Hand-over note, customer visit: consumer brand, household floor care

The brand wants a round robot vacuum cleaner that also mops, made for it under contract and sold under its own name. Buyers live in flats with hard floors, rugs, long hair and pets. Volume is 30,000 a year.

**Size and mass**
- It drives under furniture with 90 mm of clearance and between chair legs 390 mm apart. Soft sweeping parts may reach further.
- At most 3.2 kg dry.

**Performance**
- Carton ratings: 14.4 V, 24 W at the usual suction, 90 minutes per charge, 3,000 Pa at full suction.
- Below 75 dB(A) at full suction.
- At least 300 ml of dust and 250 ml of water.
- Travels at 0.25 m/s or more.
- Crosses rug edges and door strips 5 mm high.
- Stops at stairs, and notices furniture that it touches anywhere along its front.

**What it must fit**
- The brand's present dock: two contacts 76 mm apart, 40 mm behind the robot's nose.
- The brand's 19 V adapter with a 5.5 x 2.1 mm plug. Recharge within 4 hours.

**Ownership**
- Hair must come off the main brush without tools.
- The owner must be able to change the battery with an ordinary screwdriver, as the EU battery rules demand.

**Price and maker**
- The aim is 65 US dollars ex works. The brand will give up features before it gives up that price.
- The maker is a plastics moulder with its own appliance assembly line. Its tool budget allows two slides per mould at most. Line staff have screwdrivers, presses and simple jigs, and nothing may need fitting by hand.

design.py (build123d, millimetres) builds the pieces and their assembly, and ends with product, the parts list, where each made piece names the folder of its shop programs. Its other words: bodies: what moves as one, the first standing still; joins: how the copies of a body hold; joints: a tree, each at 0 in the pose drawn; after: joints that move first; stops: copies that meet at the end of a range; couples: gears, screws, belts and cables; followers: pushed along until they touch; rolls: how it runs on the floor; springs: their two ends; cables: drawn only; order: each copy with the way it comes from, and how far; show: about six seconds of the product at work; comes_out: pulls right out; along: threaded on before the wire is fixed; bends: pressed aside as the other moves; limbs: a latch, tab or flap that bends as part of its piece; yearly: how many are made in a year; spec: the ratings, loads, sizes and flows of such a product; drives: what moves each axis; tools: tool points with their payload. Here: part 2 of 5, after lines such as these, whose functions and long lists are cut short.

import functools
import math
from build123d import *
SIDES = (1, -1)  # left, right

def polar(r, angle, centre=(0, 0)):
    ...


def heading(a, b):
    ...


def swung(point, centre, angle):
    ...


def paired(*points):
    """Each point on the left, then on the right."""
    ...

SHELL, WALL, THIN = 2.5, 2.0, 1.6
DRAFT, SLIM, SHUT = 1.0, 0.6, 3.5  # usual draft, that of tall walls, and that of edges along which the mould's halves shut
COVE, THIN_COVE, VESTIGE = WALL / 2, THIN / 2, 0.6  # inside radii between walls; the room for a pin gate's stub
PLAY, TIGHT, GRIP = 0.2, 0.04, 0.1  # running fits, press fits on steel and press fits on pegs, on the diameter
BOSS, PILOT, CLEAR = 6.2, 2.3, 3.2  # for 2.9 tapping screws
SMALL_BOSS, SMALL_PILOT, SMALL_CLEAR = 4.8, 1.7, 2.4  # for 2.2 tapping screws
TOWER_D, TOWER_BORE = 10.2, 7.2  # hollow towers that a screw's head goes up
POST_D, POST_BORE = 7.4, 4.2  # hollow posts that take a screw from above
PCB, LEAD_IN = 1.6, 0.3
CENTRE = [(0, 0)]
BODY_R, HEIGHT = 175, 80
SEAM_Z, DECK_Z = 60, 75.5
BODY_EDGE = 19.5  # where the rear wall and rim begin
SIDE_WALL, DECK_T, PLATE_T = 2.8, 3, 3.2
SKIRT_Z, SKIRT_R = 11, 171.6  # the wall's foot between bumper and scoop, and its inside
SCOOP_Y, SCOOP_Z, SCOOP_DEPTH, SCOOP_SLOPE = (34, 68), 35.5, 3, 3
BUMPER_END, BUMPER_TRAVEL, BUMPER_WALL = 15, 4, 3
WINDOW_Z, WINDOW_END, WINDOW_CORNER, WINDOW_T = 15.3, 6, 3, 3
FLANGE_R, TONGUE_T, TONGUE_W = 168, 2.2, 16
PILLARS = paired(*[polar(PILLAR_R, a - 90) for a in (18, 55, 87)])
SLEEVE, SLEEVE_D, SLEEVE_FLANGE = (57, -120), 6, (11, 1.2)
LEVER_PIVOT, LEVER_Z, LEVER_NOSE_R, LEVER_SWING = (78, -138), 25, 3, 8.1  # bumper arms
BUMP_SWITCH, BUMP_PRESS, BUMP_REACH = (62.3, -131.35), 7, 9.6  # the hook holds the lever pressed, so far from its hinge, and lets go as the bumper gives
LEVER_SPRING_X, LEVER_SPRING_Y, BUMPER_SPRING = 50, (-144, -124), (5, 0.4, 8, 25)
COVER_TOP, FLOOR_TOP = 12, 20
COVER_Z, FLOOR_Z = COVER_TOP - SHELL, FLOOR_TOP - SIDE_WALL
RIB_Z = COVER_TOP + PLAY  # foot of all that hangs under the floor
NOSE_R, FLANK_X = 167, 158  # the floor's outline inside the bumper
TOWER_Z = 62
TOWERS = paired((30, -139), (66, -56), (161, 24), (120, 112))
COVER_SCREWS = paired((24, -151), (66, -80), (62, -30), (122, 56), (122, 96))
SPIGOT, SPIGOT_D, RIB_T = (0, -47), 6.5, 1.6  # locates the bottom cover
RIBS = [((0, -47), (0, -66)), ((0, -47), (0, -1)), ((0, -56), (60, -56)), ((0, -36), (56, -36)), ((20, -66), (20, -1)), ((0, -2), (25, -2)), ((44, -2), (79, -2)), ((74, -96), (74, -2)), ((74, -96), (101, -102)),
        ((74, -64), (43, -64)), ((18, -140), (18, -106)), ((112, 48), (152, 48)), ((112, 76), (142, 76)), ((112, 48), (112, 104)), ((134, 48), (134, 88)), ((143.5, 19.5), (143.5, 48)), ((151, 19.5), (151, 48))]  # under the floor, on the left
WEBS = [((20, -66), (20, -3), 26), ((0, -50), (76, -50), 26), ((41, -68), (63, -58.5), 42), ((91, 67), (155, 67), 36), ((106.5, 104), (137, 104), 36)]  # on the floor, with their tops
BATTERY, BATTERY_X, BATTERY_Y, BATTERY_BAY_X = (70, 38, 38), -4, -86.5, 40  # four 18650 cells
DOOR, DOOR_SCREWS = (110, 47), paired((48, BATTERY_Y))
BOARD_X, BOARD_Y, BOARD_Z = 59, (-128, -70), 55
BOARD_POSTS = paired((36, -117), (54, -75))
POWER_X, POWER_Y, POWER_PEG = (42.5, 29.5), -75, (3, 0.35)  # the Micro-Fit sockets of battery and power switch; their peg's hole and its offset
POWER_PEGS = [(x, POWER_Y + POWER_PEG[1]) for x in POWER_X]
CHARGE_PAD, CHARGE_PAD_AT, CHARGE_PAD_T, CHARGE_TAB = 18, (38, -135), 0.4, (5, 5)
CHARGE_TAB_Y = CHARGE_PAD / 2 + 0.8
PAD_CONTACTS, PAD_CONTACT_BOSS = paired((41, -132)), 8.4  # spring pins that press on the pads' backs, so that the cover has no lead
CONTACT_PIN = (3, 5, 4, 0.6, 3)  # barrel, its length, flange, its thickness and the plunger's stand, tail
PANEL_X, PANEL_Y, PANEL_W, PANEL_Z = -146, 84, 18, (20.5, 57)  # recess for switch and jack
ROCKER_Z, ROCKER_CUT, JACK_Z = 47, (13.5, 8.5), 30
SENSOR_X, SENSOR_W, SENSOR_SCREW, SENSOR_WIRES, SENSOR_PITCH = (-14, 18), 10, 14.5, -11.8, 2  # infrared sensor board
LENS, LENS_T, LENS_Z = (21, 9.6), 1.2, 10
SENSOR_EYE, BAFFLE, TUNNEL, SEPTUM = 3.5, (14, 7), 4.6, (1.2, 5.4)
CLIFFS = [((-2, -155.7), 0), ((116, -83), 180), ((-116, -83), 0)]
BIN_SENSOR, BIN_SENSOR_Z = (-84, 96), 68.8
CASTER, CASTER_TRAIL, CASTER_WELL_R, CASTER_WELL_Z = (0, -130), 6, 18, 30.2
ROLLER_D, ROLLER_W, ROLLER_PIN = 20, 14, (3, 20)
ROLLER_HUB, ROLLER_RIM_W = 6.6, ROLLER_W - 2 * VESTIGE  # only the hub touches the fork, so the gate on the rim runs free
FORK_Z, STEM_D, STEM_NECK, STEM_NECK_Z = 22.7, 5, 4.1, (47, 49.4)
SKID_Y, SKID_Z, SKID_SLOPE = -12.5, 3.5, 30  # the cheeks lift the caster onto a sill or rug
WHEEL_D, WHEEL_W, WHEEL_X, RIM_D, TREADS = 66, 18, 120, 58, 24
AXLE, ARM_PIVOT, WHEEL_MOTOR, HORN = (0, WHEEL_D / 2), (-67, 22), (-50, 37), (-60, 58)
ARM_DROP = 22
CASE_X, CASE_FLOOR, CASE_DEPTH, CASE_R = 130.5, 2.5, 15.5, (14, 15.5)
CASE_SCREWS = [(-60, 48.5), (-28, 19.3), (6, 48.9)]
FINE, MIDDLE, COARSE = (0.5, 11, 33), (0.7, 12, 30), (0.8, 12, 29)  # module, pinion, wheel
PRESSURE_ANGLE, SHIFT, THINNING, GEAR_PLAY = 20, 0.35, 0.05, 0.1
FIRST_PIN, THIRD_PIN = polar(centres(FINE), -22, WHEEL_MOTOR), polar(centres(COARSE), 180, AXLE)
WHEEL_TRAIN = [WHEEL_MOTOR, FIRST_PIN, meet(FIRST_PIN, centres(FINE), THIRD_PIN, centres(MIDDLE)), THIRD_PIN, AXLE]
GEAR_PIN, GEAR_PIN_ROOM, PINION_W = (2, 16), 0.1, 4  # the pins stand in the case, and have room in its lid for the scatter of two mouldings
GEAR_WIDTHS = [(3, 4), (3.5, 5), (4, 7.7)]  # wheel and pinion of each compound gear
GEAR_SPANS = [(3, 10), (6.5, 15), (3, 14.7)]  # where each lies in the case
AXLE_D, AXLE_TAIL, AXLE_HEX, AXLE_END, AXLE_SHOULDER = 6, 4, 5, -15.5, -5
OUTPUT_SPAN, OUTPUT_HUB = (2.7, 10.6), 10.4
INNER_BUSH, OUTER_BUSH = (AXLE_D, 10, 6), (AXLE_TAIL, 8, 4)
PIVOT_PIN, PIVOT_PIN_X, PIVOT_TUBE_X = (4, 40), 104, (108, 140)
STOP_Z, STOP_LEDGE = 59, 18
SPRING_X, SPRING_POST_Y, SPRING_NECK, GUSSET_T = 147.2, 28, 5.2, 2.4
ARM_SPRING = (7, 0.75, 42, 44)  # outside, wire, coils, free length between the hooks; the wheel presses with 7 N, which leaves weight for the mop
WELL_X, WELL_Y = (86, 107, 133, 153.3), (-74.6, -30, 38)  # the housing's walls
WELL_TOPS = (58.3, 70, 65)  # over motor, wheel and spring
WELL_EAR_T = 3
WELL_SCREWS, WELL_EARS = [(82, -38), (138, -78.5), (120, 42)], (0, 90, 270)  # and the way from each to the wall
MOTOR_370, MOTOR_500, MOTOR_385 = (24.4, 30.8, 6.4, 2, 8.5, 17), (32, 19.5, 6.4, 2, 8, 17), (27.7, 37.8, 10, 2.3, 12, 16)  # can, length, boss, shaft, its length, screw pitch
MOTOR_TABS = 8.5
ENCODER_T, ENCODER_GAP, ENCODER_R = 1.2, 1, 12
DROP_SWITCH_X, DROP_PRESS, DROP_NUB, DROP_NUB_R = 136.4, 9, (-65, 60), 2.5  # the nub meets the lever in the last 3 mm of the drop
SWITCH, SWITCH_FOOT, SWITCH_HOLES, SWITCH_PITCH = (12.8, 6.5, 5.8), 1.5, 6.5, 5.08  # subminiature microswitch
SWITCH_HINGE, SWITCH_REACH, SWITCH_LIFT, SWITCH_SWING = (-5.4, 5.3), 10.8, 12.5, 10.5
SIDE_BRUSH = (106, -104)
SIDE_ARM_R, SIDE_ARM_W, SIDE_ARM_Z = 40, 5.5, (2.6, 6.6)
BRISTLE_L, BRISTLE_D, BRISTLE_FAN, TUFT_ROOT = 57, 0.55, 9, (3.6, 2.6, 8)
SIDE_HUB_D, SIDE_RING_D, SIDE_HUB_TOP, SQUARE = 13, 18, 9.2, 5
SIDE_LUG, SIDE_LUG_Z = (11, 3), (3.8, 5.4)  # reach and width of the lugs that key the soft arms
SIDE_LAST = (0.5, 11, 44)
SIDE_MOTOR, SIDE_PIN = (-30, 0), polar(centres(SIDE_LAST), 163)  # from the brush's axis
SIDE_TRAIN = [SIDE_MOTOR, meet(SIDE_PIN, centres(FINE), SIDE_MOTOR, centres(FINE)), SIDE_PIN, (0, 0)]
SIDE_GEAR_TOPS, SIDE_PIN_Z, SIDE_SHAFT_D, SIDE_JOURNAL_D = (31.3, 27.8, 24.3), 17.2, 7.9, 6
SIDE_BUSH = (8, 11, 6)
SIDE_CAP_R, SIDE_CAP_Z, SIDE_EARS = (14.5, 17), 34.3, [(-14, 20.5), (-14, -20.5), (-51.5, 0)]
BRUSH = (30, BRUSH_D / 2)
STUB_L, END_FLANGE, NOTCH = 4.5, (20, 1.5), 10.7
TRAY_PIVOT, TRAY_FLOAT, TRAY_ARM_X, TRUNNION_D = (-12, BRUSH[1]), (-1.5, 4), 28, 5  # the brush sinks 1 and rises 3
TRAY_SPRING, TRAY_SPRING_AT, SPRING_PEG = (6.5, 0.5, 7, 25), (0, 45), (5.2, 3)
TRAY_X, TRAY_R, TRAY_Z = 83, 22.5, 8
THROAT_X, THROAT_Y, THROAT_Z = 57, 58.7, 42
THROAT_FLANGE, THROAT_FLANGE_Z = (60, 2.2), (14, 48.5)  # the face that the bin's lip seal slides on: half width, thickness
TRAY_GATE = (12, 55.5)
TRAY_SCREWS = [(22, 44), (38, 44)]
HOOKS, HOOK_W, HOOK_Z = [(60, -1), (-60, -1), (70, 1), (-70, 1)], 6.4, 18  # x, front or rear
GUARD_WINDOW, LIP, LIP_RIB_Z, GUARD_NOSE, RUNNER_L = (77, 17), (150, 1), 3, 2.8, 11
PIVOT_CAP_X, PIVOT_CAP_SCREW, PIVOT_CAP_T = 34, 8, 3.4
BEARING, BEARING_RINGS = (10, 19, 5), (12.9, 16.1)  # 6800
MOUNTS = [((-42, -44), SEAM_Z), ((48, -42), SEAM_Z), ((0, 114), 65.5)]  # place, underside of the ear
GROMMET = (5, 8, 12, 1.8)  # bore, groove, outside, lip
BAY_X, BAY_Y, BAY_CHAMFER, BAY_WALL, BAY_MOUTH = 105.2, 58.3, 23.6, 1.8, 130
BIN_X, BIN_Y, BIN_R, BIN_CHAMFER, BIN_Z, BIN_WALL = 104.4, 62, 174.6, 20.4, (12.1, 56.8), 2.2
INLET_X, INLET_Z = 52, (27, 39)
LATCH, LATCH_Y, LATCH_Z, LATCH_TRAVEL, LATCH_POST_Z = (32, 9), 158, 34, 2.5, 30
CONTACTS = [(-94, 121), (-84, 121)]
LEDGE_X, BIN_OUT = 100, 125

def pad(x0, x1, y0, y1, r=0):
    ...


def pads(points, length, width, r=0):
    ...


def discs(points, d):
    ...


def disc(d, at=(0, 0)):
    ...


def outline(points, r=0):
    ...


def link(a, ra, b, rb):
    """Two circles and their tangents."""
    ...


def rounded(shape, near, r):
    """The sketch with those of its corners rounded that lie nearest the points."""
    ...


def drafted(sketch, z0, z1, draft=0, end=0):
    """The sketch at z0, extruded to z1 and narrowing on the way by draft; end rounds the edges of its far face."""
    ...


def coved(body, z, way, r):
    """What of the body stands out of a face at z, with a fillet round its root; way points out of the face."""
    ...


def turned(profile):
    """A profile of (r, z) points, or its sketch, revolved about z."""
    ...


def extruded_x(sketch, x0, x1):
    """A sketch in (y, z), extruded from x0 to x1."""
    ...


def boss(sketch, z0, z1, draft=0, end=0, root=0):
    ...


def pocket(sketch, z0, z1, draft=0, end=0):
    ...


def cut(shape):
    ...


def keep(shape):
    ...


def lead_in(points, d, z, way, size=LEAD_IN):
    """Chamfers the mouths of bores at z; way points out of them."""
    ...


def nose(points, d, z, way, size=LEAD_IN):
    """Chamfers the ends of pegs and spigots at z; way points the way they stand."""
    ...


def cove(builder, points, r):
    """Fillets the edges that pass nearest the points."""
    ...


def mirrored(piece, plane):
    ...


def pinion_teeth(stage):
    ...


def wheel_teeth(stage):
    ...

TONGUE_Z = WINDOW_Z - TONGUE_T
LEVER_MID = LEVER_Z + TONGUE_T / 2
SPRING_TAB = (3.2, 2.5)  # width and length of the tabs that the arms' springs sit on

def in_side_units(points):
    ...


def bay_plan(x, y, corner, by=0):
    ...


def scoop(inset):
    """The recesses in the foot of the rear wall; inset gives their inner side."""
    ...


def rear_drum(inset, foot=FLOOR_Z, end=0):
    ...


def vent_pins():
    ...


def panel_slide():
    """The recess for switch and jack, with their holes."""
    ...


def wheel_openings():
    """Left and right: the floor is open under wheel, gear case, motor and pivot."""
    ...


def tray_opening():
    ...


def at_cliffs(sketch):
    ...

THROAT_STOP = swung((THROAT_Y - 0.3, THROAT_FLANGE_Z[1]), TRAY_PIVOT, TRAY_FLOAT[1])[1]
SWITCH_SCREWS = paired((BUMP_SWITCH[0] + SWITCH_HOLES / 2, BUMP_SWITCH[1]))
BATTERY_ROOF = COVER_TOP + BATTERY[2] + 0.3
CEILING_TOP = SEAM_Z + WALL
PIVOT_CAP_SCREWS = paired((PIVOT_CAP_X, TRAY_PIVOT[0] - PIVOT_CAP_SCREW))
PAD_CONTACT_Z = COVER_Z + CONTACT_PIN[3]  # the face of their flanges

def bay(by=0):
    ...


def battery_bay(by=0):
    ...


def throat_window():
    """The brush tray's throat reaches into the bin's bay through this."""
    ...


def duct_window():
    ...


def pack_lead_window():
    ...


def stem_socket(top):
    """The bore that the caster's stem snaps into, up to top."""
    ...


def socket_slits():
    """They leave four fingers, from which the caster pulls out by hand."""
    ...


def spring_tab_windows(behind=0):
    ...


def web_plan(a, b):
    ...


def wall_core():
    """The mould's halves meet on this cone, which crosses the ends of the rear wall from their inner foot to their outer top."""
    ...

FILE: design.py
def make_chassis():
    rear = lambda back: pad(-BODY_R - 9, BODY_R + 9, BODY_EDGE + back, BODY_R + 9)
    floor = disc(2 * NOSE_R, (0, BUMPER_TRAVEL)) & pad(-FLANK_X, FLANK_X, -BODY_R, BODY_EDGE + 5)
    for x, y in PILLARS[:4]:
        floor -= link((x, y + BUMPER_TRAVEL), TOWER_D / 2 + 1, (x, y - 30), TOWER_D / 2 + 1)
    with BuildPart() as inside:
        add(rear_drum(SIDE_WALL, FLOOR_TOP))
        pocket(bay(BAY_WALL), FLOOR_Z, SEAM_Z, SLIM)
        for a, b, top in WEBS[3:]:
            pocket(web_plan(a, b), FLOOR_TOP, top, SLIM)
        (fore, _, _), (aft, outer, _) = WEBS[3:]
        corners = [(BAY_X, BAY_MOUTH + 5), (fore[0] + 3, fore[1] + 1), (aft[0], aft[1] - 1), (aft[0], aft[1] + 1), (outer[0] - 1, outer[1] + 1)]
        cove(inside, [(*at, FLOOR_TOP + 10) for at in paired(*corners)], COVE)
        keep(rear_drum(SIDE_WALL, FLOOR_TOP, COVE))
        cut(scoop(SHELL))
        pocket(pad(-BODY_R, PANEL_X + THIN - 0.15, PANEL_Y - PANEL_W / 2 - WALL, PANEL_Y + PANEL_W / 2 + WALL), SEAM_Z, FLOOR_Z, -SLIM)
        cove(inside, [(PANEL_X - 10, PANEL_Y - PANEL_W / 2 - WALL, ROCKER_Z)], COVE)
        cove(inside, [(*polar(BODY_R - SCOOP_DEPTH - SHELL, angle), FLOOR_TOP) for angle in (17, 163)] + [(PANEL_X + THIN, PANEL_Y, FLOOR_TOP)], COVE)
    with BuildPart() as chassis:
        # rear wall with its recesses
        add(rear_drum(0, SKIRT_Z))
        keep(drafted(rear(0), SEAM_Z, SKIRT_Z, SLIM))
        cut(wall_core() - drafted(rear(0.6), FLOOR_Z, SEAM_Z, SLIM))  # a tapering rebate inside each end
        pocket(disc(2 * SKIRT_R) + pad(-BODY_R - 9, BODY_R + 9, SCOOP_Y[0] + 5, BODY_R + 9), SKIRT_Z, FLOOR_Z, DRAFT)
        cut(inside.part)
        cut(scoop(0))
        # floor, with a stiffening rim under its nose
        boss(floor, FLOOR_Z, FLOOR_TOP)
        boss((floor - disc(2 * (NOSE_R - THIN), (0, BUMPER_TRAVEL))) & pad(-BODY_R, BODY_R, -BODY_R, -60), FLOOR_Z, WINDOW_Z + 0.3)
        add([rib for a, b in RIBS for s in SIDES if s > 0 or a[0] or b[0] for rib in drafted(link((s * a[0], a[1]), RIB_T / 2, (s * b[0], b[1]), RIB_T / 2), FLOOR_Z, RIB_Z, DRAFT).solids()])
        for a, b, top in WEBS:
            boss(web_plan(a, b), FLOOR_TOP, top, SLIM, root=COVE)
        boss(disc(SPIGOT_D, SPIGOT), FLOOR_Z, PAD_CONTACT_Z, DRAFT)
        # bin bay
        add(drafted(bay(BAY_WALL), FLOOR_Z, CEILING_TOP, SLIM) & (rear_drum(1) + drafted(disc(2 * (BODY_R - DECK_T - 0.3)), SEAM_Z, CEILING_TOP)))
        add((Part(coved(drafted(bay(BAY_WALL), FLOOR_Z, SEAM_Z, SLIM), FLOOR_TOP, 1, COVE)) & drafted(disc(2 * (BODY_R - 2)) & pad(-BODY_R, BODY_R, BAY_Y, BODY_R), FLOOR_TOP, FLOOR_TOP + 2 * COVE)).solids())
        boss(pads(paired((BAY_X + 1, 106)), 2, 40), FLOOR_Z, RIB_Z, DRAFT)
        pocket(bay(), FLOOR_Z, SEAM_Z, SLIM, COVE)
        pocket(bay() & pad(-BODY_R, BODY_R, BAY_MOUTH, 2 * BODY_R), FLOOR_Z, SEAM_Z, SLIM)
        pocket(bay(), FLOOR_Z, SKIRT_Z, -SLIM)
        boss(pads(paired((70, (BAY_Y + BIN_Y) / 2 - 0.5)), THIN, BIN_Y - BAY_Y + 1), SEAM_Z, SEAM_Z - 12, SLIM)  # the bin's stops
        boss(pads(paired((40, BAY_Y - 1.8)), THIN, 4), THROAT_STOP, SEAM_Z - 1, SLIM)  # the tray's upper stops
        cut(throat_window())
        cut(duct_window())
        pocket(pads([(0, LATCH_Y - 0.5)], 10, 4.4), SEAM_Z, CEILING_TOP)
        boss(discs(CONTACTS, BOSS), CEILING_TOP, CEILING_TOP + 3, DRAFT)
        boss(discs(PAD_CONTACTS, PAD_CONTACT_BOSS), FLOOR_Z, PAD_CONTACT_Z, DRAFT, root=THIN_COVE)
        pocket(discs(PAD_CONTACTS, PAD_CONTACT_BOSS - 3), FLOOR_TOP, PAD_CONTACT_Z + CONTACT_PIN[1], DRAFT)  # room to solder the tails
        for points, z in ((CONTACTS, SEAM_Z), (PAD_CONTACTS, PAD_CONTACT_Z)):
            pocket(discs(points, CONTACT_PIN[0] + 0.1), z, z + CONTACT_PIN[1])
            pocket(discs(points, CONTACT_PIN[2] + PLAY), z, z + CONTACT_PIN[3])
        with Locations(BIN_SENSOR):
            pocket(discs(paired((SENSOR_EYE, 0)), 5), SEAM_Z, CEILING_TOP)
            boss(pads([(0, 0)], THIN, SENSOR_W), CEILING_TOP, BIN_SENSOR_Z, DRAFT)  # light barrier
            boss(disc(SMALL_BOSS, (SENSOR_SCREW, 0)) + pad(SENSOR_X[0], SENSOR_X[0] + 1.3, -4, 4), CEILING_TOP, BIN_SENSOR_Z, DRAFT)
            pocket(disc(SMALL_PILOT, (SENSOR_SCREW, 0)), CEILING_TOP - 0.5, HEIGHT)
        # battery bay and caster well
        boss(battery_bay(SHELL), FLOOR_TOP, BATTERY_ROOF + WALL, SLIM, COVE + WALL, COVE)
        boss(disc(2 * (CASTER_WELL_R + SHELL), CASTER), FLOOR_TOP, CASTER_WELL_Z + WALL, DRAFT, COVE + WALL, COVE)
        boss(battery_bay(SHELL) + disc(2 * (CASTER_WELL_R + SHELL), CASTER), FLOOR_Z, RIB_Z, DRAFT)
        pocket(battery_bay(), RIB_Z, BATTERY_ROOF, SLIM, COVE)
        for s in SIDES:
            for y in (BATTERY_Y - 12, BATTERY_Y + 12):
                boss(pad(BATTERY_X + s * (BATTERY[0] / 2 + PLAY), s * (BATTERY_BAY_X + 1.2), y - THIN / 2, y + THIN / 2), BATTERY_ROOF, FLOOR_Z, SLIM)
        cove(chassis, [(BATTERY_BAY_X, BATTERY_Y + y + s * THIN / 2, FLOOR_TOP) for y in (-12, 12) for s in SIDES], 0.7)
        cut(pack_lead_window())
        with Locations(CASTER):
            pocket(disc(2 * CASTER_WELL_R), RIB_Z, CASTER_WELL_Z, DRAFT, COVE)
            boss(disc(STEM_D + 3.4), CASTER_WELL_Z + WALL, STEM_NECK_Z[1] - 0.1, SLIM, root=COVE)
            cut(stem_socket(STEM_NECK_Z[1]))
            cut(socket_slits())
        # openings in the floor
        pocket(wheel_openings() + tray_opening(), FLOOR_Z, FLOOR_TOP)
        pocket(pads(paired((TRAY_ARM_X, -9)), 3.4, 25) + at_cliffs(pads([(0, 0)], LENS[0] + 0.4, LENS[1] + 0.4, 2.2)), FLOOR_Z, FLOOR_TOP)
        pocket(pads([CLIFFS[0][0]], LENS[0], SENSOR_W + PLAY), FLOOR_TOP, FLOOR_TOP + COVE)  # the nose lens lies close to the caster well
        # saddles for the arms' pins and the tray's trunnions
        pin_x = (PIVOT_PIN_X - PLAY, PIVOT_PIN_X + PIVOT_PIN[1] + PLAY)
        for s in SIDES:
            for x0, x1 in ((pin_x[0] - THIN, PIVOT_TUBE_X[0] - 0.3), (PIVOT_TUBE_X[1] + 0.3, pin_x[1] + THIN)):
                boss(pad(s * x0, s * x1, ARM_PIVOT[0] - 3.8, ARM_PIVOT[0] + 3.8), FLOOR_TOP, FLOOR_TOP + 3)
            pocket(pad(s * pin_x[0], s * pin_x[1], ARM_PIVOT[0] - 2.05, ARM_PIVOT[0] + 2.05), FLOOR_TOP, FLOOR_TOP + 3)
            boss(pad(s * (TRAY_ARM_X + 1.7), s * (PIVOT_CAP_X + 5), TRAY_PIVOT[0] - 4.4, TRAY_PIVOT[0] + 4.4), FLOOR_Z, FLOOR_Z - 3)
            pocket(pad(s * TRAY_ARM_X, s * (PIVOT_CAP_X + 3.2), TRAY_PIVOT[0] - 2.6, TRAY_PIVOT[0] + 2.6), FLOOR_TOP, TRAY_PIVOT[1] - TRUNNION_D / 2 - 0.05)
        # side brush bearings and gear pins
        boss(discs(paired(SIDE_BRUSH), SIDE_BUSH[1] + 2 * WALL), FLOOR_Z, RIB_Z, DRAFT)
        pocket(discs(paired(SIDE_BRUSH), SIDE_BUSH[1] - GRIP), FLOOR_TOP - SIDE_BUSH[2], FLOOR_TOP)
        pocket(discs(paired(SIDE_BRUSH), SIDE_BUSH[0] + 0.6), RIB_Z, FLOOR_TOP)
        lead_in(paired(SIDE_BRUSH), SIDE_BUSH[1], FLOOR_TOP, 1)
        boss(discs(in_side_units(SIDE_TRAIN[1:3]), 4.6), FLOOR_Z, SIDE_PIN_Z - 1.2)
        for pin, top in zip(SIDE_TRAIN[1:3], SIDE_GEAR_TOPS):
            boss(discs(in_side_units([pin]), 4.4), FLOOR_TOP, top - sum(GEAR_WIDTHS[0]) - PLAY, DRAFT)
            lead_in(in_side_units([pin]), GEAR_PIN[0], top - sum(GEAR_WIDTHS[0]) - PLAY, 1)
        pocket(discs(in_side_units(SIDE_TRAIN[1:3]), GEAR_PIN[0]), SIDE_PIN_Z, SIDE_CAP_Z)
        # seats of the bumper's springs and switches
        back = LEVER_SPRING_Y[1]
        boss(pads(paired((LEVER_SPRING_X, back + 1.1)), 7, 2.2), FLOOR_TOP, LEVER_MID + 3, SLIM)
        boss(pads(paired((LEVER_SPRING_X, back - SPRING_TAB[1] / 2 + 0.5)), SPRING_TAB[0], SPRING_TAB[1] + 1), LEVER_Z, LEVER_Z + TONGUE_T)
        pocket(spring_tab_windows(), FLOOR_Z, FLOOR_TOP)
        pegs = paired((BUMP_SWITCH[0] - SWITCH_HOLES / 2, BUMP_SWITCH[1]))
        boss(discs(pegs + SWITCH_SCREWS, 4.2), FLOOR_TOP, LEVER_MID - SWITCH[2] / 2, DRAFT)
        boss(discs(pegs, 1.9), FLOOR_TOP, LEVER_MID + 2)
        nose(pegs, 1.9, LEVER_MID + 2, 1)
        pocket(discs(SWITCH_SCREWS, 1.4), FLOOR_Z, LEVER_Z)
        # towers for the top shell
        boss(discs(TOWERS[:4] + TOWERS[6:], TOWER_D), FLOOR_TOP, TOWER_Z, SLIM, root=COVE)
        boss(discs(TOWERS[4:6], TOWER_D), FLOOR_Z, TOWER_Z, SLIM)  # at the floor's edge, braced against the wall
        boss(pads(paired((BODY_R - 7.5, BODY_EDGE + 2.6)), 9, 2.4), FLOOR_TOP, SEAM_Z - 0.5, SLIM)
        pocket(discs(TOWERS, TOWER_BORE), FLOOR_Z, TOWER_Z - WALL, SLIM, 0.4)
        pocket(discs(TOWERS, CLEAR), FLOOR_Z, TOWER_Z)
        # hollow posts for board, springs and fan
        spring_posts, fan_posts = paired((SPRING_X, SPRING_POST_Y)), [at for at, _ in MOUNTS[:2]]
        gusset = outline([(STOP_LEDGE + 0.5, FLOOR_TOP), (WELL_Y[2] - 2.2, FLOOR_TOP), (SPRING_POST_Y + 2.5, HORN[1] - 4), (SPRING_POST_Y - 2.5, HORN[1] - 4)])  # takes the spring's pull
        add((extruded_x(gusset, -BODY_R, BODY_R) & drafted(pads(spring_posts, GUSSET_T, 30), FLOOR_TOP, HORN[1], SLIM)).solids())
        for points, top, solid, root in ((BOARD_POSTS, BOARD_Z, 8, COVE), (spring_posts, HORN[1] - 1, 6, 0.7), (fan_posts, SEAM_Z - GROMMET[3], 3.5, COVE)):
            boss(discs(points, POST_D + (points is fan_posts)), FLOOR_TOP, top, SLIM, root=root)
            pocket(discs(points, POST_BORE), FLOOR_Z, top - solid, SLIM)
        boss(discs(spring_posts, SPRING_NECK), HORN[1] - 1, HORN[1] + 1)
        boss(disc(POST_D, MOUNTS[2][0]), CEILING_TOP, MOUNTS[2][1] - GROMMET[3], DRAFT)
        for at, z in MOUNTS:
            boss(disc(GROMMET[0], at), z - GROMMET[3], z + 3, SLIM)
            nose([at], GROMMET[0], z + 3, 1, 0.4)
        pocket(discs(BOARD_POSTS + spring_posts, PILOT) + discs(fan_posts, SMALL_PILOT), FLOOR_Z, HEIGHT)
        pocket(disc(SMALL_PILOT, MOUNTS[2][0]), SEAM_Z + 0.8, HEIGHT)
        # screw bosses on and under the floor
        from_above = paired(*WELL_SCREWS) + in_side_units(SIDE_EARS) + PIVOT_CAP_SCREWS
        boss(discs(COVER_SCREWS + DOOR_SCREWS, BOSS), FLOOR_TOP, FLOOR_Z + 8.5, DRAFT)
        boss(discs(from_above, BOSS), FLOOR_Z, RIB_Z, DRAFT)
        boss(discs(paired(SLEEVE), BOSS), FLOOR_TOP, FLOOR_TOP + 3, DRAFT)
        boss(discs(paired(SLEEVE), BOSS + 2), FLOOR_Z, WINDOW_Z + PLAY / 2)
        boss(discs(paired(LEVER_PIVOT), BOSS + 2), FLOOR_TOP, LEVER_Z - PLAY / 2, DRAFT)
        pocket(discs(COVER_SCREWS + DOOR_SCREWS + from_above + paired(SLEEVE, LEVER_PIVOT), PILOT), RIB_Z, FLOOR_Z + 9)
        boss(at_cliffs(disc(SMALL_BOSS, (SENSOR_SCREW, 0))), FLOOR_Z, RIB_Z, DRAFT)
        pocket(at_cliffs(disc(SMALL_PILOT, (SENSOR_SCREW, 0))), RIB_Z, FLOOR_TOP)
        # holes through the rear wall
        cut(panel_slide())
        cut(vent_pins())
    return chassis.part


def screw_cups(points, low=COVER_Z, high=FLOOR_Z):
    """Sunk seats that carry a cover's screws up to the floor above it."""
    boss(discs(points, 9.8), low + SHELL, high, DRAFT)
    pocket(discs(points, 6.6), low, high - WALL, DRAFT)
    pocket(discs(points, CLEAR), low, high)


def cover_dish(inset):
    rise = FLOOR_Z - COVER_Z
    return turned([(0, COVER_Z + inset), (NOSE_R - 1 - 0.4 * inset, COVER_Z + inset), (NOSE_R - 1 + rise - 1.4 * inset, FLOOR_Z), (0, FLOOR_Z)])


def cover_corners():
    """Between scoop and bin the cover's rim rises to the chassis floor."""
    return drafted(Sketch([pad(s * BAY_X, s * (BODY_R + 20), SCOOP_Y[1] + 3, BODY_R + 20).face() for s in SIDES]), COVER_TOP, FLOOR_Z, SHUT)


def make_bottom_cover():
    px, py = CHARGE_PAD_AT
    with BuildPart() as cover:
        add(cover_dish(0))
        cut(cover_dish(SHELL))
        keep(drafted(pad(-BODY_R, BODY_R, SCOOP_Y[1] + 3, BODY_R), COVER_Z, COVER_TOP) + cover_corners())
        boss(disc(2 * NOSE_R - 1, (0, BUMPER_TRAVEL - 0.5)) & pad(-BODY_R, BODY_R, -BODY_R, SCOOP_Y[1] + 3), COVER_Z, COVER_TOP)
        pocket(bay_plan(LEDGE_X, BAY_Y - BAY_WALL - 3, 15) + tray_opening(), COVER_Z, COVER_TOP)  # the bin rides on the ledges that are left
        pocket(pads(paired((130, -5)), 42, 82, 4), COVER_Z, COVER_TOP)  # wheels and their arms
        pocket(pads([(0, BATTERY_Y)], DOOR[0] + 0.6, DOOR[1] + 0.6, 4.3) + disc(2 * CASTER_WELL_R, CASTER) + disc(SPIGOT_D + PLAY, SPIGOT), COVER_Z, COVER_TOP)
        pocket(pads([(0, BATTERY_Y + DOOR[1] / 2)], 8, 2 * VESTIGE + 0.6), COVER_Z, COVER_TOP)  # room for the door's gate
        pocket(discs(paired(SLEEVE), SLEEVE_FLANGE[0] + 1) + discs(paired(SIDE_BRUSH), SIDE_SHAFT_D + 1.5) + at_cliffs(pads([(0, 0)], LENS[0] + 0.4, LENS[1] + 0.4, 2.2)), COVER_Z, COVER_TOP)
        pocket(pads(paired(*[(px, py + k * CHARGE_TAB_Y) for k in SIDES]), CHARGE_TAB[0] + PLAY, 1.2) + discs(PAD_CONTACTS, PAD_CONTACT_BOSS + 0.6), COVER_Z, COVER_TOP)  # the pads' tabs and spring pins
        boss(pads([(x - math.copysign(4, x), y + 2) for x, y in PILLARS[4:]], 2, 12), COVER_TOP, TONGUE_Z - PLAY / 2)  # the bumper's ends slide on these
        boss(pads(paired((106.5, 8)), WALL, 84), COVER_TOP, FLOOR_Z, DRAFT)  # stiffen the strips beside the wheels
        screw_cups(COVER_SCREWS)
    return cover.part


def make_battery_door():
    with BuildPart() as door:
        boss(pads([(0, BATTERY_Y)], *DOOR, 4), COVER_Z, COVER_TOP)
        screw_cups(DOOR_SCREWS)
    return door.part


def make_charging_pad():
    t, (tab_w, tab_h) = CHARGE_PAD_T, CHARGE_TAB
    reach = CHARGE_TAB_Y - t / 2
    with BuildPart() as contact:
        add(extruded_x(pad(-reach - t, reach + t, 0, 3 * tab_h, 2 * t) - pad(-reach, reach, t, 4 * tab_h, t), -tab_w / 2, tab_w / 2))
        pocket(pads([(0, 0)], 2 * CHARGE_PAD, 2 * CHARGE_PAD), tab_h, 4 * tab_h)
        boss(pads([(0, 0)], CHARGE_PAD, CHARGE_PAD, 1.5), 0, t)
    return contact.part


def make_cliff_lens():
    with BuildPart() as lens:
        boss(pad(*SENSOR_X, -SENSOR_W / 2, SENSOR_W / 2, 1) - disc(SMALL_CLEAR, (SENSOR_SCREW, 0)), FLOOR_TOP, FLOOR_TOP + LENS_T)
        boss(pads([(0, 0)], *LENS, 2), FLOOR_TOP, LENS_Z, DRAFT)
        pocket(pads([(0, 0)], LENS[0] - 2 * LENS_T, LENS[1] - 2 * LENS_T, 0.8), FLOOR_TOP + LENS_T, LENS_Z + LENS_T, DRAFT)
        pocket(pads([(0, 0)], SEPTUM[0] + PLAY, SEPTUM[1] + PLAY), LENS_Z, LENS_Z + LENS_T)  # the baffle's wall parts the window in two
        pocket(pads([(SENSOR_WIRES, 0)], 2, 7.8), FLOOR_TOP, FLOOR_TOP + LENS_T)  # room for the wires' solder
    return lens.part


def baffle_tunnels():
    return drafted(pads(paired((SENSOR_EYE, 0)), TUNNEL, TUNNEL), FLOOR_TOP + LENS_T, LENS_Z + LENS_T, DRAFT)


def make_cliff_baffle():
    """A tunnel each for diode and phototransistor, so that only light from the floor gets from one to the other."""
    top, foot = FLOOR_TOP + LENS_T, LENS_Z + LENS_T
    with BuildPart() as baffle:
        boss(pads([(0, 0)], *BAFFLE, 1), top, foot, DRAFT)
        boss(pads([(0, 0)], *SEPTUM), foot, LENS_Z)
        cut(baffle_tunnels())
    return baffle.part


def make_sensor_board():
    with BuildPart() as board:
        boss(pad(*SENSOR_X, -SENSOR_W / 2, SENSOR_W / 2) - disc(SMALL_CLEAR, (SENSOR_SCREW, 0)), 0, PCB)
    return board.part


MAIN_OUTLINE = [(-BOARD_X, BOARD_Y[0]), (BOARD_X, BOARD_Y[0]), (BOARD_X, BOARD_Y[1]), (-BOARD_X, BOARD_Y[1])]


def make_main_board():
    with BuildPart() as board:
        boss(outline(MAIN_OUTLINE) - discs(BOARD_POSTS, CLEAR) - discs(POWER_PEGS, POWER_PEG[0]), 0, PCB)
    return board.part


# Caster


def make_caster_fork():
    cheek, axle = ROLLER_W / 2 + 0.3, (CASTER_TRAIL, ROLLER_D / 2)
    heel = CASTER_TRAIL - 2
    toe = SKID_Z + (heel - SKID_Y) * math.tan(math.radians(SKID_SLOPE))
    side = outline([(SKID_Y - 0.3, FORK_Z + 1), (SKID_Y, toe), (heel, SKID_Z), (CASTER_TRAIL + 4.5, SKID_Z + 2), (CASTER_TRAIL + 6, FORK_Z + 1)])
    with BuildPart() as cheeks:
        add(extruded_x(rounded(side, [(heel, SKID_Z), (CASTER_TRAIL + 4.5, SKID_Z + 2)], 3), -CASTER_WELL_R, CASTER_WELL_R))
        keep(drafted(pads(paired((cheek + 1.4, 0)), 3.2, 40), FORK_Z, 0, SLIM))
    with BuildPart() as fork:
        boss(disc(2 * CASTER_WELL_R + 2), FORK_Z, FORK_Z + WALL)
        boss(disc(STEM_D + 4), FORK_Z + WALL, CASTER_WELL_Z - PLAY / 2, DRAFT, root=COVE)
        add(coved(cheeks.part, FORK_Z, -1, COVE))
        boss((disc(2 * CASTER_WELL_R - 2.4) - disc(2 * CASTER_WELL_R - 6.4)) & pad(-12, 12, -CASTER_WELL_R, 0), FORK_Z, COVER_Z, DRAFT, root=COVE)  # hair shield
        keep(drafted(disc(2 * CASTER_WELL_R - 2), 0, HEIGHT))
        pocket(disc(STEM_D + PLAY), FORK_Z, CASTER_WELL_Z)
        lead_in(CENTRE, STEM_D + PLAY, FORK_Z, -1)
        cut(extruded_x(disc(ROLLER_PIN[0] - TIGHT, axle), -CASTER_WELL_R, CASTER_WELL_R))
    return fork.part


def make_caster_roller():
    r, half = ROLLER_D / 2, ROLLER_RIM_W / 2
    with BuildPart() as roller:
        with BuildSketch(Plane.XZ):
            with BuildLine():
                ThreePointArc((r - 1.2, -half), (r, 0), (r - 1.2, half))
                Polyline((r - 1.2, half), (0, half), (0, -half), (r - 1.2, -half))
            make_face()
        revolve(axis=Axis.Z)
        for way in SIDES:
            pocket(disc(ROLLER_D - 5.4) - disc(ROLLER_HUB), way * half, way * WALL / 2, DRAFT, COVE)
            boss(disc(ROLLER_HUB), way * half, way * ROLLER_W / 2, DRAFT)
        pocket(disc(ROLLER_PIN[0] + PLAY), -ROLLER_W / 2, ROLLER_W / 2)
    return roller.part


STEM_PROFILE = [(0, FORK_Z - 1.7), (4, FORK_Z - 1.7), (4, FORK_Z - PLAY), (STEM_D / 2, FORK_Z - PLAY), (STEM_D / 2, STEM_NECK_Z[1] + 1), (STEM_D / 2 - 0.7, STEM_NECK_Z[1] + 2.6), (0, STEM_NECK_Z[1] + 2.6)]


def make_caster_stem():
    with BuildPart() as stem:
        add(turned(STEM_PROFILE))
        pocket(disc(STEM_D + 1) - disc(STEM_NECK), *STEM_NECK_Z)
    return stem.part


# Wheel modules. Their pieces lie with z along the axle, outward from the gear case's inner face.

MOTOR_ANGLE = heading(WHEEL_MOTOR, FIRST_PIN) + 90  # the motor's screws stand clear of the first gear
LID_FACE = CASE_DEPTH + CASE_FLOOR
PIN_FOOT = (LID_FACE - GEAR_PIN[1]) / 2
BUSH_FOOT = OUTPUT_SPAN[1] + PLAY


def motor_screws(motor, at, angle):
    return [polar(motor[5] / 2, angle + turn, at) for turn in (0, 180)]


def case_plan(by=0):
    return link(WHEEL_MOTOR, CASE_R[0] + by, AXLE, CASE_R[1] + by)


LANDING = [swung((y, FLOOR_TOP), ARM_PIVOT, ARM_DROP) for y in (STOP_LEDGE + 6, STOP_LEDGE - 6)]  # lies on the floor when the wheel has dropped
STOP_FINGER = [(-7, 45), (-2, STOP_Z), (LANDING[0][0], STOP_Z), *LANDING, (LANDING[1][0], 43)]


def make_left_gear_case(drilled=True):
    tube = [x - CASE_X for x in PIVOT_TUBE_X]
    with BuildPart() as case:
        boss(case_plan() + discs(CASE_SCREWS, SMALL_BOSS + 0.4), 0, CASE_DEPTH, SLIM)
        boss(outline(STOP_FINGER) + link(CASE_SCREWS[0], DROP_NUB_R - 0.2, DROP_NUB, DROP_NUB_R), 0, CASE_FLOOR)
        boss(link(ARM_PIVOT, 4.5, WHEEL_MOTOR, 9), 0, CASE_FLOOR + 1, DRAFT)
        boss(link(ARM_PIVOT, 1.3, WHEEL_MOTOR, 1.3) + disc(9, ARM_PIVOT), 0, tube[1], SLIM)
        boss(disc(9, ARM_PIVOT), 0, tube[0], SLIM)
        pocket(case_plan(-1.9), CASE_DEPTH, CASE_FLOOR, SLIM)
        for end in tube:  # the pivot's bore is cored from both ends, then drilled
            pocket(disc(PIVOT_PIN[0] - 0.3, ARM_PIVOT), end, 0, SLIM)
        if drilled:
            pocket(disc(PIVOT_PIN[0] + PLAY, ARM_PIVOT), *tube)
        for pin, (low, _) in zip(WHEEL_TRAIN[1:4], GEAR_SPANS):
            boss(disc(4.2, pin), CASE_FLOOR, low - PLAY, DRAFT)
            lead_in([pin], GEAR_PIN[0], low - PLAY, 1)
        pocket(discs(WHEEL_TRAIN[1:4], GEAR_PIN[0]), PIN_FOOT, CASE_DEPTH)
        with Locations(AXLE):
            boss(disc(INNER_BUSH[1] + 3.6), 0, AXLE_SHOULDER + 0.5, DRAFT)
            boss(disc(23.6) - disc(20.6), 0, -3)  # hair seal
            pocket(disc(INNER_BUSH[1] - GRIP), CASE_FLOOR, CASE_FLOOR - INNER_BUSH[2])
            pocket(disc(AXLE_D + 0.8), AXLE_SHOULDER, CASE_FLOOR)
            lead_in(CENTRE, INNER_BUSH[1], CASE_FLOOR, 1)
        pocket(disc(MOTOR_370[2] + 0.1, WHEEL_MOTOR) + discs(motor_screws(MOTOR_370, WHEEL_MOTOR, MOTOR_ANGLE), 2.8), 0, CASE_FLOOR)
        pocket(discs(CASE_SCREWS, SMALL_PILOT), CASE_DEPTH - 8, CASE_DEPTH)
        pocket(discs(CASE_SCREWS, SMALL_CLEAR), 0, CASE_DEPTH - 9.5, DRAFT)
    return case.part


def make_right_gear_case(drilled=True):
    return mirrored(make_left_gear_case(drilled), Plane.XY)


def make_left_gear_lid():
    with BuildPart() as lid:
        boss(case_plan() + discs(CASE_SCREWS, SMALL_BOSS + 0.4) + link(HORN, 3.5, polar(8, 120, WHEEL_MOTOR), 6), CASE_DEPTH, LID_FACE)
        boss((case_plan(-2.05) - case_plan(-3.05)) - pad(-45, -6, 0, 70), CASE_DEPTH, CASE_DEPTH - 1.2)  # locates it in the case
        for pin, (_, high) in zip(WHEEL_TRAIN[1:4], GEAR_SPANS):
            boss(disc(4.4, pin), CASE_DEPTH, high + PLAY, DRAFT)
            lead_in([pin], GEAR_PIN[0], high + PLAY, -1)
        pocket(discs(WHEEL_TRAIN[1:4], GEAR_PIN[0] + GEAR_PIN_ROOM), 0, PIN_FOOT + GEAR_PIN[1] + 0.05)
        with Locations(AXLE):
            boss(disc(OUTER_BUSH[1] + 2.4), CASE_DEPTH, BUSH_FOOT + VESTIGE, DRAFT)  # the bush stands out of it, so the gear's gate runs free
            pocket(disc(OUTER_BUSH[1] - 0.08), BUSH_FOOT, BUSH_FOOT + OUTER_BUSH[2])
            pocket(disc(AXLE_TAIL + 0.8), BUSH_FOOT, CASE_DEPTH + 0.6)
            lead_in(CENTRE, OUTER_BUSH[1], BUSH_FOOT + VESTIGE, -1)
        pocket(discs(CASE_SCREWS, SMALL_CLEAR) + disc(3, HORN), CASE_DEPTH, LID_FACE)
    return lid.part


def make_right_gear_lid():
    return mirrored(make_left_gear_lid(), Plane.XY)


def make_pinion():
    with BuildPart() as pinion:
        boss(pinion_teeth(FINE) - disc(MOTOR_370[3] - TIGHT), 0, PINION_W)
        lead_in(CENTRE, MOTOR_370[3], 0, -1)
    return pinion.part


def compound_gear(driven, driving, widths):
    with BuildPart() as gear:
        boss(wheel_teeth(driven), 0, widths[0])
        boss(pinion_teeth(driving), widths[0], sum(widths))
        pocket(disc(GEAR_PIN[0] + GEAR_PLAY), 0, sum(widths))
        lead_in(CENTRE, GEAR_PIN[0] + GEAR_PLAY, 0, -1)
        lead_in(CENTRE, GEAR_PIN[0] + GEAR_PLAY, sum(widths), 1)
    return gear.part


def make_first_gear():
    return compound_gear(FINE, FINE, GEAR_WIDTHS[0])


def make_second_gear():
    return compound_gear(FINE, MIDDLE, GEAR_WIDTHS[1])


def make_third_gear():
    return compound_gear(MIDDLE, COARSE, GEAR_WIDTHS[2])


def make_output_gear():
    low, high = GEAR_SPANS[0]
    with BuildPart() as gear:
        boss(wheel_teeth(COARSE), low, high)
        boss(disc(OUTPUT_HUB), *OUTPUT_SPAN)
        for face, way in ((low, 1), (high, -1)):
            pocket(disc(16.6) - disc(OUTPUT_HUB + 0.4), face, face + way * 2.2, DRAFT)
        pocket(disc(AXLE_D - TIGHT), *OUTPUT_SPAN)
        lead_in(CENTRE, AXLE_D, OUTPUT_SPAN[0], -1)
    return gear.part


AXLE_PROFILE = [(0, AXLE_END), (AXLE_D / 2, AXLE_END), (AXLE_D / 2, OUTPUT_SPAN[1] - 1.6), (AXLE_TAIL / 2, OUTPUT_SPAN[1]), (AXLE_TAIL / 2, CASE_DEPTH - 0.4), (AXLE_TAIL / 2 - 0.4, CASE_DEPTH), (0, CASE_DEPTH)]
AXLE_THREAD = (3, 7.5, 9.5)  # M3, tapped and drilled depth


def hexagon(across):
    with BuildSketch() as sketch:
        RegularPolygon(across / 2, 6, major_radius=False)
    return sketch.sketch


def make_axle():
    d, tapped, drilled = AXLE_THREAD
    with BuildPart() as axle:
        add(turned(AXLE_PROFILE))
        pocket(disc(AXLE_D + 1) - hexagon(AXLE_HEX), AXLE_END, AXLE_SHOULDER)
        cut(turned([(0, AXLE_END), (d / 2, AXLE_END), (d / 2, AXLE_END + tapped), (1.25, AXLE_END + tapped), (1.25, AXLE_END + drilled), (0, AXLE_END + drilled + 0.75)]))
    return axle.part


WHEEL_MID = WHEEL_X - CASE_X


def rim(by=0):
    """The hub's outside, drafted both ways from its middle."""
    lean = WHEEL_W / 2 * math.tan(math.radians(DRAFT))
    return turned([(0, WHEEL_MID - WHEEL_W / 2 - by), (RIM_D / 2 - lean, WHEEL_MID - WHEEL_W / 2 - by), (RIM_D / 2, WHEEL_MID), (RIM_D / 2 - lean, WHEEL_MID + WHEEL_W / 2 + by), (0, WHEEL_MID + WHEEL_W / 2 + by)])

def make_wheel_hub():
    inner, outer = WHEEL_MID - WHEEL_W / 2, WHEEL_MID + WHEEL_W / 2
    with BuildPart() as hub:
        add(rim())
        pocket(disc(RIM_D - 4), outer, AXLE_END, DRAFT)
        pocket(disc(RIM_D - 4.5), inner, AXLE_END - WALL)
        boss(disc(AXLE_HEX + 5), AXLE_END, AXLE_SHOULDER, DRAFT)
        boss(disc(19.4) - disc(16), AXLE_END, outer + 0.5, SLIM)  # runs inside the case's hair seal
        with PolarLocations(0, 6):
            boss(pad(9, RIM_D / 2 - 1.5, -0.7, 0.7), AXLE_END, WHEEL_MID + 2, SLIM)
        with PolarLocations(0, 6, 30):
            pocket(disc(10, (18.5, 0)), inner, AXLE_END)
        pocket(hexagon(AXLE_HEX + 0.05), AXLE_END, AXLE_SHOULDER, -SLIM)
        pocket(disc(AXLE_D + 0.4), AXLE_SHOULDER, AXLE_END + 7, DRAFT)
        pocket(disc(3.4), inner, AXLE_END)
        lead_in(CENTRE, AXLE_D + 0.4, AXLE_SHOULDER, 1, 0.5)
    return hub.part


def make_tyre():
    with BuildPart() as tyre:
        boss(disc(WHEEL_D), WHEEL_MID - WHEEL_W / 2, WHEEL_MID + WHEEL_W / 2)
        chamfer(tyre.edges().filter_by(GeomType.CIRCLE), 0.8)
        for way in SIDES:  # two staggered rows of tread
            with PolarLocations(0, TREADS, way * 90 / TREADS):
                pocket(pad(WHEEL_D / 2 - 1.6, WHEEL_D, -1.3, 1.3), WHEEL_MID + way * WHEEL_W / 2, WHEEL_MID + way * 0.6, DRAFT)
        cut(rim())
    return tyre.part


def make_encoder_board():
    with BuildPart() as board:
        boss(disc(2 * ENCODER_R) + pad(0, ENCODER_R + 4.5, -8, 8) - disc(MOTOR_370[2] + 1) - discs([(0, k * MOTOR_TABS) for k in SIDES], 2.2), 0, ENCODER_T)
    return board.part


def make_arm_spring():
    """Its hooks go into the gear lid's horn and round the post, under the washer; they are left off"""
    return coil(*ARM_SPRING[:2], SPRING_SPAN[1] - SPRING_SPAN[0])


SPRING_SPAN = (HORN[0] + 3.5, SPRING_POST_Y - 3.5)
NUB_DROPPED = swung(DROP_NUB, ARM_PIVOT, -ARM_DROP)
DROP_SWITCH = (DROP_SWITCH_X, NUB_DROPPED[0] + DROP_NUB_R + SWITCH_HINGE[1] + 0.15 + SWITCH_REACH * math.sin(math.radians(SWITCH_LIFT - DROP_PRESS)))
DROP_SWITCH_Z, DROP_LEAD_HOLE = NUB_DROPPED[1], (101.5, -35.7)
DROP_PEG, DROP_SCREW = [(DROP_SWITCH[0] + k * SWITCH_HOLES / 2, DROP_SWITCH[1]) for k in SIDES]


def wheel_well(inset):
    (x0, x1, x2, x3), (y0, y1, y2) = WELL_X, WELL_Y
    rooms = [pad(x0 + inset, x2 + 3, y0 + inset, y1 - inset, 4 - inset), pad(x1 + inset, x2 - inset, -y2 + inset, y2 - inset, 4 - inset), pad(x2 - 8 + inset, x3 - inset, y0 + inset, y2 - inset, 6 - inset)]
    solids = [drafted(room, FLOOR_TOP, top - inset, SLIM, THIN_COVE + THIN - inset) for room, top in zip(rooms, WELL_TOPS)]
    return solids[0] + solids[1] + solids[2]


def motor_lead_window():
    return drafted(pad(WELL_X[0] - 3, WELL_X[0] + 5, WELL_Y[0] + 4.2, WHEEL_MOTOR[0] + 3.5), FLOOR_TOP, WELL_TOPS[0] - 3, SHUT)


def make_left_wheel_housing():
    seat = DROP_SWITCH_Z + SWITCH[2] / 2
    with BuildPart() as housing:
        add(wheel_well(0))
        for screw, way in zip(WELL_SCREWS, WELL_EARS):
            boss(link(screw, 4.2, polar(5, way, screw), 4.2), FLOOR_TOP, FLOOR_TOP + WELL_EAR_T, DRAFT)
        cut(wheel_well(THIN))
        pocket(discs(WELL_SCREWS, CLEAR), FLOOR_TOP, FLOOR_TOP + WELL_EAR_T)
        for x, roof in ((PIVOT_TUBE_X[0] - 2.2, WELL_TOPS[0]), (PIVOT_TUBE_X[1] + 2.2, WELL_TOPS[2])):  # ribs that hold the pivot pin down
            boss(pad(x - 1.1, x + 1.1, WELL_Y[0] + 0.8, ARM_PIVOT[0] + 2.4), roof - 1, ARM_PIVOT[1] + PIVOT_PIN[0] / 2 + 0.05, SLIM)
            cove(housing, [(x + s, WELL_Y[0] + THIN, WHEEL_MOTOR[1]) for s in SIDES], 0.7)
        for corner in [(WELL_X[1], WELL_Y[1], WHEEL_MOTOR[1]), (WELL_X[2] - 8, WHEEL_MOTOR[0], WELL_TOPS[0]), *[(*polar(4, way, screw), FLOOR_TOP + WELL_EAR_T) for screw, way in zip(WELL_SCREWS, WELL_EARS)]]:
            cove(housing, [corner], THIN_COVE)
        add((drafted(pad(CASE_X - 0.1, WELL_X[2] - 0.6, STOP_FINGER[1][0], WELL_Y[2] - 5), WELL_TOPS[1] - 1, STOP_Z, SLIM) & wheel_well(THIN / 2)).solids())  # upper stop: the whole finger bears on it, under the wall
        cove(housing, [(WELL_X[2] - 0.6, STOP_LEDGE, WELL_TOPS[2] - THIN)], THIN_COVE)
        boss(pads([((WELL_X[2] + WELL_X[3]) / 2 - 2.5, y) for y in (0, 8, 16)], WELL_X[3] - WELL_X[2] - 2, 1.2), WELL_TOPS[2], WELL_TOPS[2] + 4, DRAFT, root=0.5)  # ribs from the stop to the outer wall
        boss(disc(3, DROP_PEG) + disc(4.2, DROP_SCREW), WELL_TOPS[2] - 1, seat, DRAFT)  # the drop switch hangs on these
        boss(disc(1.9, DROP_PEG), seat, DROP_SWITCH_Z - 2)
        nose([DROP_PEG], 1.9, DROP_SWITCH_Z - 2, -1)
        pocket(disc(1.4, DROP_SCREW), seat, WELL_TOPS[2])
        pocket(pads([DROP_LEAD_HOLE], 8, 5.5, 1), WELL_TOPS[0] - THIN, WELL_TOPS[0])  # its plug passes here
        cut(motor_lead_window())
    return housing.part


def make_right_wheel_housing():
    return mirrored(make_left_wheel_housing(), Plane.YZ)


# Side brushes

SIDE_MOTOR_ANGLE = heading(*SIDE_TRAIN[:2]) + 90
SIDE_CEILING = SIDE_CAP_Z - WALL
SIDE_THRUST_Z = SIDE_CEILING - 3.6  # the mouth of the cap's bearing
SIDE_SCREW_Z = SIDE_ARM_Z[0] + 1.9  # the head is sunk clear of the floor
SQUARE_Z = SIDE_SCREW_Z + 1.5


def make_side_gear_cap():
    plan = lambda by: link((0, 0), SIDE_CAP_R[0] + by, SIDE_MOTOR, SIDE_CAP_R[1] + by)
    with BuildPart() as cap:
        boss(plan(0), FLOOR_TOP, SIDE_CAP_Z, DRAFT)
        for ear in SIDE_EARS:
            boss(link(ear, 3.5, (max(ear[0], SIDE_MOTOR[0]), 0), 6), FLOOR_TOP, FLOOR_TOP + WALL)
        pocket(plan(-THIN), FLOOR_TOP, SIDE_CEILING, DRAFT)
        for pin, top in zip(SIDE_TRAIN[1:3], SIDE_GEAR_TOPS):
            boss(disc(4.3, pin), SIDE_CEILING, top + PLAY, DRAFT)
            lead_in([pin], GEAR_PIN[0], top + PLAY, -1)
        boss(disc(SIDE_JOURNAL_D + 3), SIDE_CEILING, SIDE_THRUST_Z)
        pocket(disc(SIDE_JOURNAL_D + GEAR_PLAY + 0.05), FLOOR_TOP, SIDE_CEILING)
        lead_in(CENTRE, SIDE_JOURNAL_D + GEAR_PLAY + 0.05, SIDE_THRUST_Z, -1, 0.5)
        pocket(discs(SIDE_TRAIN[1:3], GEAR_PIN[0] + GEAR_PIN_ROOM), FLOOR_TOP, SIDE_PIN_Z + GEAR_PIN[1] + 0.05)
        pocket(disc(MOTOR_500[2] + 0.1, SIDE_MOTOR) + discs(motor_screws(MOTOR_500, SIDE_MOTOR, SIDE_MOTOR_ANGLE), 2.8) + discs(SIDE_EARS, CLEAR), FLOOR_TOP, SIDE_CAP_Z)
    return cap.part


def make_side_output_gear():
    top = SIDE_GEAR_TOPS[2]
    with BuildPart() as gear:
        boss(wheel_teeth(SIDE_LAST), top - 3.8, top)
        boss(disc(SIDE_SHAFT_D + 3), FLOOR_TOP + PLAY / 2, top - 1)
        boss(disc(SIDE_SHAFT_D), FLOOR_TOP + PLAY / 2, SIDE_HUB_TOP + 0.1, SLIM)
        boss(disc(SIDE_JOURNAL_D + 2.4), top, SIDE_THRUST_Z - PLAY)  # this shoulder takes the thrust, so the gate on the journal's end runs free
        boss(disc(SIDE_JOURNAL_D), top, SIDE_CEILING - PLAY - VESTIGE)
        boss(pads([(0, 0)], SQUARE, SQUARE, 0.5), SIDE_HUB_TOP + 0.1, SQUARE_Z, SLIM)
        pocket(disc(3.2), SIDE_CEILING, SIDE_HUB_TOP + 3, SLIM)
        pocket(disc(SMALL_PILOT), SQUARE_Z, SIDE_HUB_TOP + 3)
    return gear.part


def side_hub_body():
    reach, width = SIDE_LUG
    with BuildPart() as body:
        for end in (SIDE_ARM_Z[0], SIDE_HUB_TOP):
            boss(disc(SIDE_HUB_D), SIDE_LUG_Z[0], end, DRAFT)
        with PolarLocations(0, 3):
            boss(pad(5, reach, -width / 2, width / 2), *SIDE_LUG_Z, DRAFT)
    return body.part


def make_side_brush_hub():
    with BuildPart() as hub:
        add(side_hub_body())
        pocket(disc(4.8), SIDE_ARM_Z[0], SIDE_SCREW_Z, DRAFT)
        pocket(pads([(0, 0)], SQUARE + 0.1, SQUARE + 0.1, 0.4), SQUARE_Z, SIDE_HUB_TOP)
        pocket(disc(SMALL_CLEAR), SIDE_ARM_Z[0], SQUARE_Z)
    return hub.part


TUFT_Z = sum(SIDE_ARM_Z) / 2


def tuft_root(beyond=0):
    width, height, depth = TUFT_ROOT
    return drafted(pad(SIDE_ARM_R - depth, SIDE_ARM_R + beyond, -width / 2, width / 2), TUFT_Z - height / 2, TUFT_Z + height / 2)


def make_side_brush_arms():
    with BuildPart() as arms:
        boss(disc(SIDE_RING_D), SIDE_ARM_Z[0], SIDE_HUB_TOP - 1, DRAFT)
        with PolarLocations(0, 3):
            boss(pad(5, SIDE_ARM_R, -SIDE_ARM_W / 2, SIDE_ARM_W / 2, 0.5), *SIDE_ARM_Z, DRAFT)
            cut(tuft_root())  # the arm is moulded all round the tuft's root
        cut(side_hub_body())
    return arms.part


def make_side_tuft():
    pitch = BRISTLE_D + 0.12
    with BuildPart() as tuft:
        add(tuft_root())
        strands = []
        for row, count in ((-1, 4), (0, 5), (1, 4)):
            for k in range(count):
                across = k - (count - 1) / 2
                root = Vector(SIDE_ARM_R - 0.5, across * pitch, TUFT_Z + row * pitch)
                tip = Vector(SIDE_ARM_R + BRISTLE_L - abs(row) - abs(across) / 2, across * BRISTLE_FAN / 2 + row * 0.7, BRISTLE_D / 2)
                strands.append(Solid.make_cylinder(BRISTLE_D / 2, (tip - root).length, Plane(root, z_dir=tip - root)))
        add(strands)
    return tuft.part


# Main brush and its floating tray


def chamber(inset):
    """Brush chamber and throat, outside or inset."""
    (y, z), r = BRUSH, TRAY_R - inset
    plan = lambda x, y0, y1: pad(-x + inset, x - inset, y0, y1)
    lower = -DRAFT if inset else DRAFT
    throat = plan(THROAT_X, y, THROAT_Y + 2 * inset)
    arch = extruded_x(disc(2 * r, BRUSH), -TRAY_X, TRAY_X) & drafted(plan(TRAY_X, y - 30, y + 30), z, HEIGHT, DRAFT)
    return arch + drafted(throat, z, THROAT_Z - inset, SHUT) + drafted(plan(TRAY_X, y - r, y + r) + throat, z, TRAY_Z, lower)


def drive_seat():
    (y, z), top = BRUSH, TRAY_SCREWS[0][1] + 2.2
    return outline([(y - 13.5, TRAY_Z), (y + 13.5, TRAY_Z), (y + 14, z), (y + 10.5, top), (y - 10.5, top), (y - 14, z)])


def tray_end_holes():
    spigot = disc(BEARING[1] + 2.8, BRUSH) + pad(BRUSH[0] - 6, BRUSH[0] + 6, TRAY_Z, BRUSH[1])
    return extruded_x(spigot, -TRAY_X, -TRAY_X + 3) + extruded_x(discs(TRAY_SCREWS, SMALL_PILOT), -TRAY_X, -TRAY_X + 8)


def cap_plan(by=0):
    """The end cap's notch in the tray, in (y, z)."""
    y, z = BRUSH
    foot = NOTCH + (z + NOTCH - TRAY_Z) * math.tan(math.radians(SHUT))
    return outline([(y - foot - by, TRAY_Z), (y + foot + by, TRAY_Z), (y + NOTCH + by, z + NOTCH + by), (y - NOTCH - by, z + NOTCH + by)])


TRAY_STOP = (TRAY_X - 2, TRAY_X + 11, BRUSH[0] + 13, BRUSH[0] + 20)  # the lower stop, which lands on the chassis floor
TRAY_STOP_Z = swung((TRAY_STOP[3], FLOOR_TOP), TRAY_PIVOT, -TRAY_FLOAT[0])[1]


def make_brush_tray():
    (y, z), (py, _) = BRUSH, TRAY_PIVOT
    with BuildPart() as tray:
        add(chamber(0))
        arms = pads(paired((TRAY_ARM_X, (py - 4 + y - 14) / 2)), 2.6, y - 14 - py + 4)
        boss(arms, z, z + 7, SLIM)
        boss(arms, z, z - 5, SLIM)
        for s in SIDES:
            add(extruded_x(disc(TRUNNION_D, TRAY_PIVOT), s * TRAY_ARM_X, s * (PIVOT_CAP_X + 3)))
        boss(pads([(4.6 - TRAY_X, sy) for sy, _ in TRAY_SCREWS], 9, 4.6), z + 17, TRAY_SCREWS[0][1] + 2.2, SLIM)  # the drive's screws go into these
        add(extruded_x(drive_seat(), -TRAY_X, 1.4 - TRAY_X))
        boss(pad(*TRAY_STOP, 1), TRAY_STOP_Z, TRAY_STOP_Z + 2.5)
        boss(disc(SPRING_PEG[0], TRAY_SPRING_AT), THROAT_Z, THROAT_Z + SPRING_PEG[1], 5)
        boss(pads([(x, y + way * TRAY_R) for x, way in HOOKS], HOOK_W + 2, 3.4), HOOK_Z, TRAY_Z, SLIM)  # catches for the guard
        for end in THROAT_FLANGE_Z:
            boss(pad(-THROAT_FLANGE[0], THROAT_FLANGE[0], THROAT_Y - THROAT_FLANGE[1], THROAT_Y), z, end, SLIM if end > z else DRAFT)
        boss(disc(4.2, TRAY_GATE), THROAT_Z, THROAT_FLANGE_Z[1], DRAFT)  # land for the gate
        cut(chamber(WALL))
        cove(tray, [(s * (TRAY_X - WALL), *polar(TRAY_R - WALL, 160, BRUSH)) for s in SIDES] + [(s * (THROAT_X - WALL - 1), y + TRAY_R, THROAT_Z - WALL) for s in SIDES], COVE)
        cove(tray, [(s * THROAT_X / 2, THROAT_Y - THROAT_FLANGE[1], THROAT_Z) for s in SIDES], COVE)
        cut(tray_end_holes())
        cut(extruded_x(cap_plan(), TRAY_X - 3, TRAY_X + 1))
    return tray.part


def make_pivot_cap():
    with BuildPart() as cap:
        boss(pad(-4, 4, -PIVOT_CAP_SCREW - 4, 5, 1.5) - disc(CLEAR, (0, -PIVOT_CAP_SCREW)), 0, PIVOT_CAP_T, DRAFT)
        pocket(pad(-5, 5, -2.6, 2.6), 0, TRAY_PIVOT[1] + TRUNNION_D / 2 + 0.15 - FLOOR_TOP)
    return cap.part


GUARD_Z = TRAY_Z - WALL
RAMP_TOP = INLET_Z[0] - 2
LIP_Y = BRUSH[0] + GUARD_WINDOW[1] + THIN


def ramp(inset):
    """The floor of the suction throat, rising from the guard to the bin's inlet. Its upright end slides on the bin's lip seal."""
    foot, end = BRUSH[0] + GUARD_WINDOW[1] + 1.3 * inset, THROAT_Y - 0.1 - inset
    top = RAMP_TOP - 4 * inset
    side = outline([(foot, GUARD_Z), (end + 1, GUARD_Z), (end + 1, top), (end - 1.2, top), (foot, TRAY_Z)])
    x = THROAT_X - WALL - 0.25 - inset
    return extruded_x(side, -THROAT_X, THROAT_X) & drafted(pad(-x, x, 0, end), GUARD_Z, HEIGHT, SLIM)


HOOK_FACE = TRAY_R + 1.9  # the hooks' inner faces, from the brush's axis
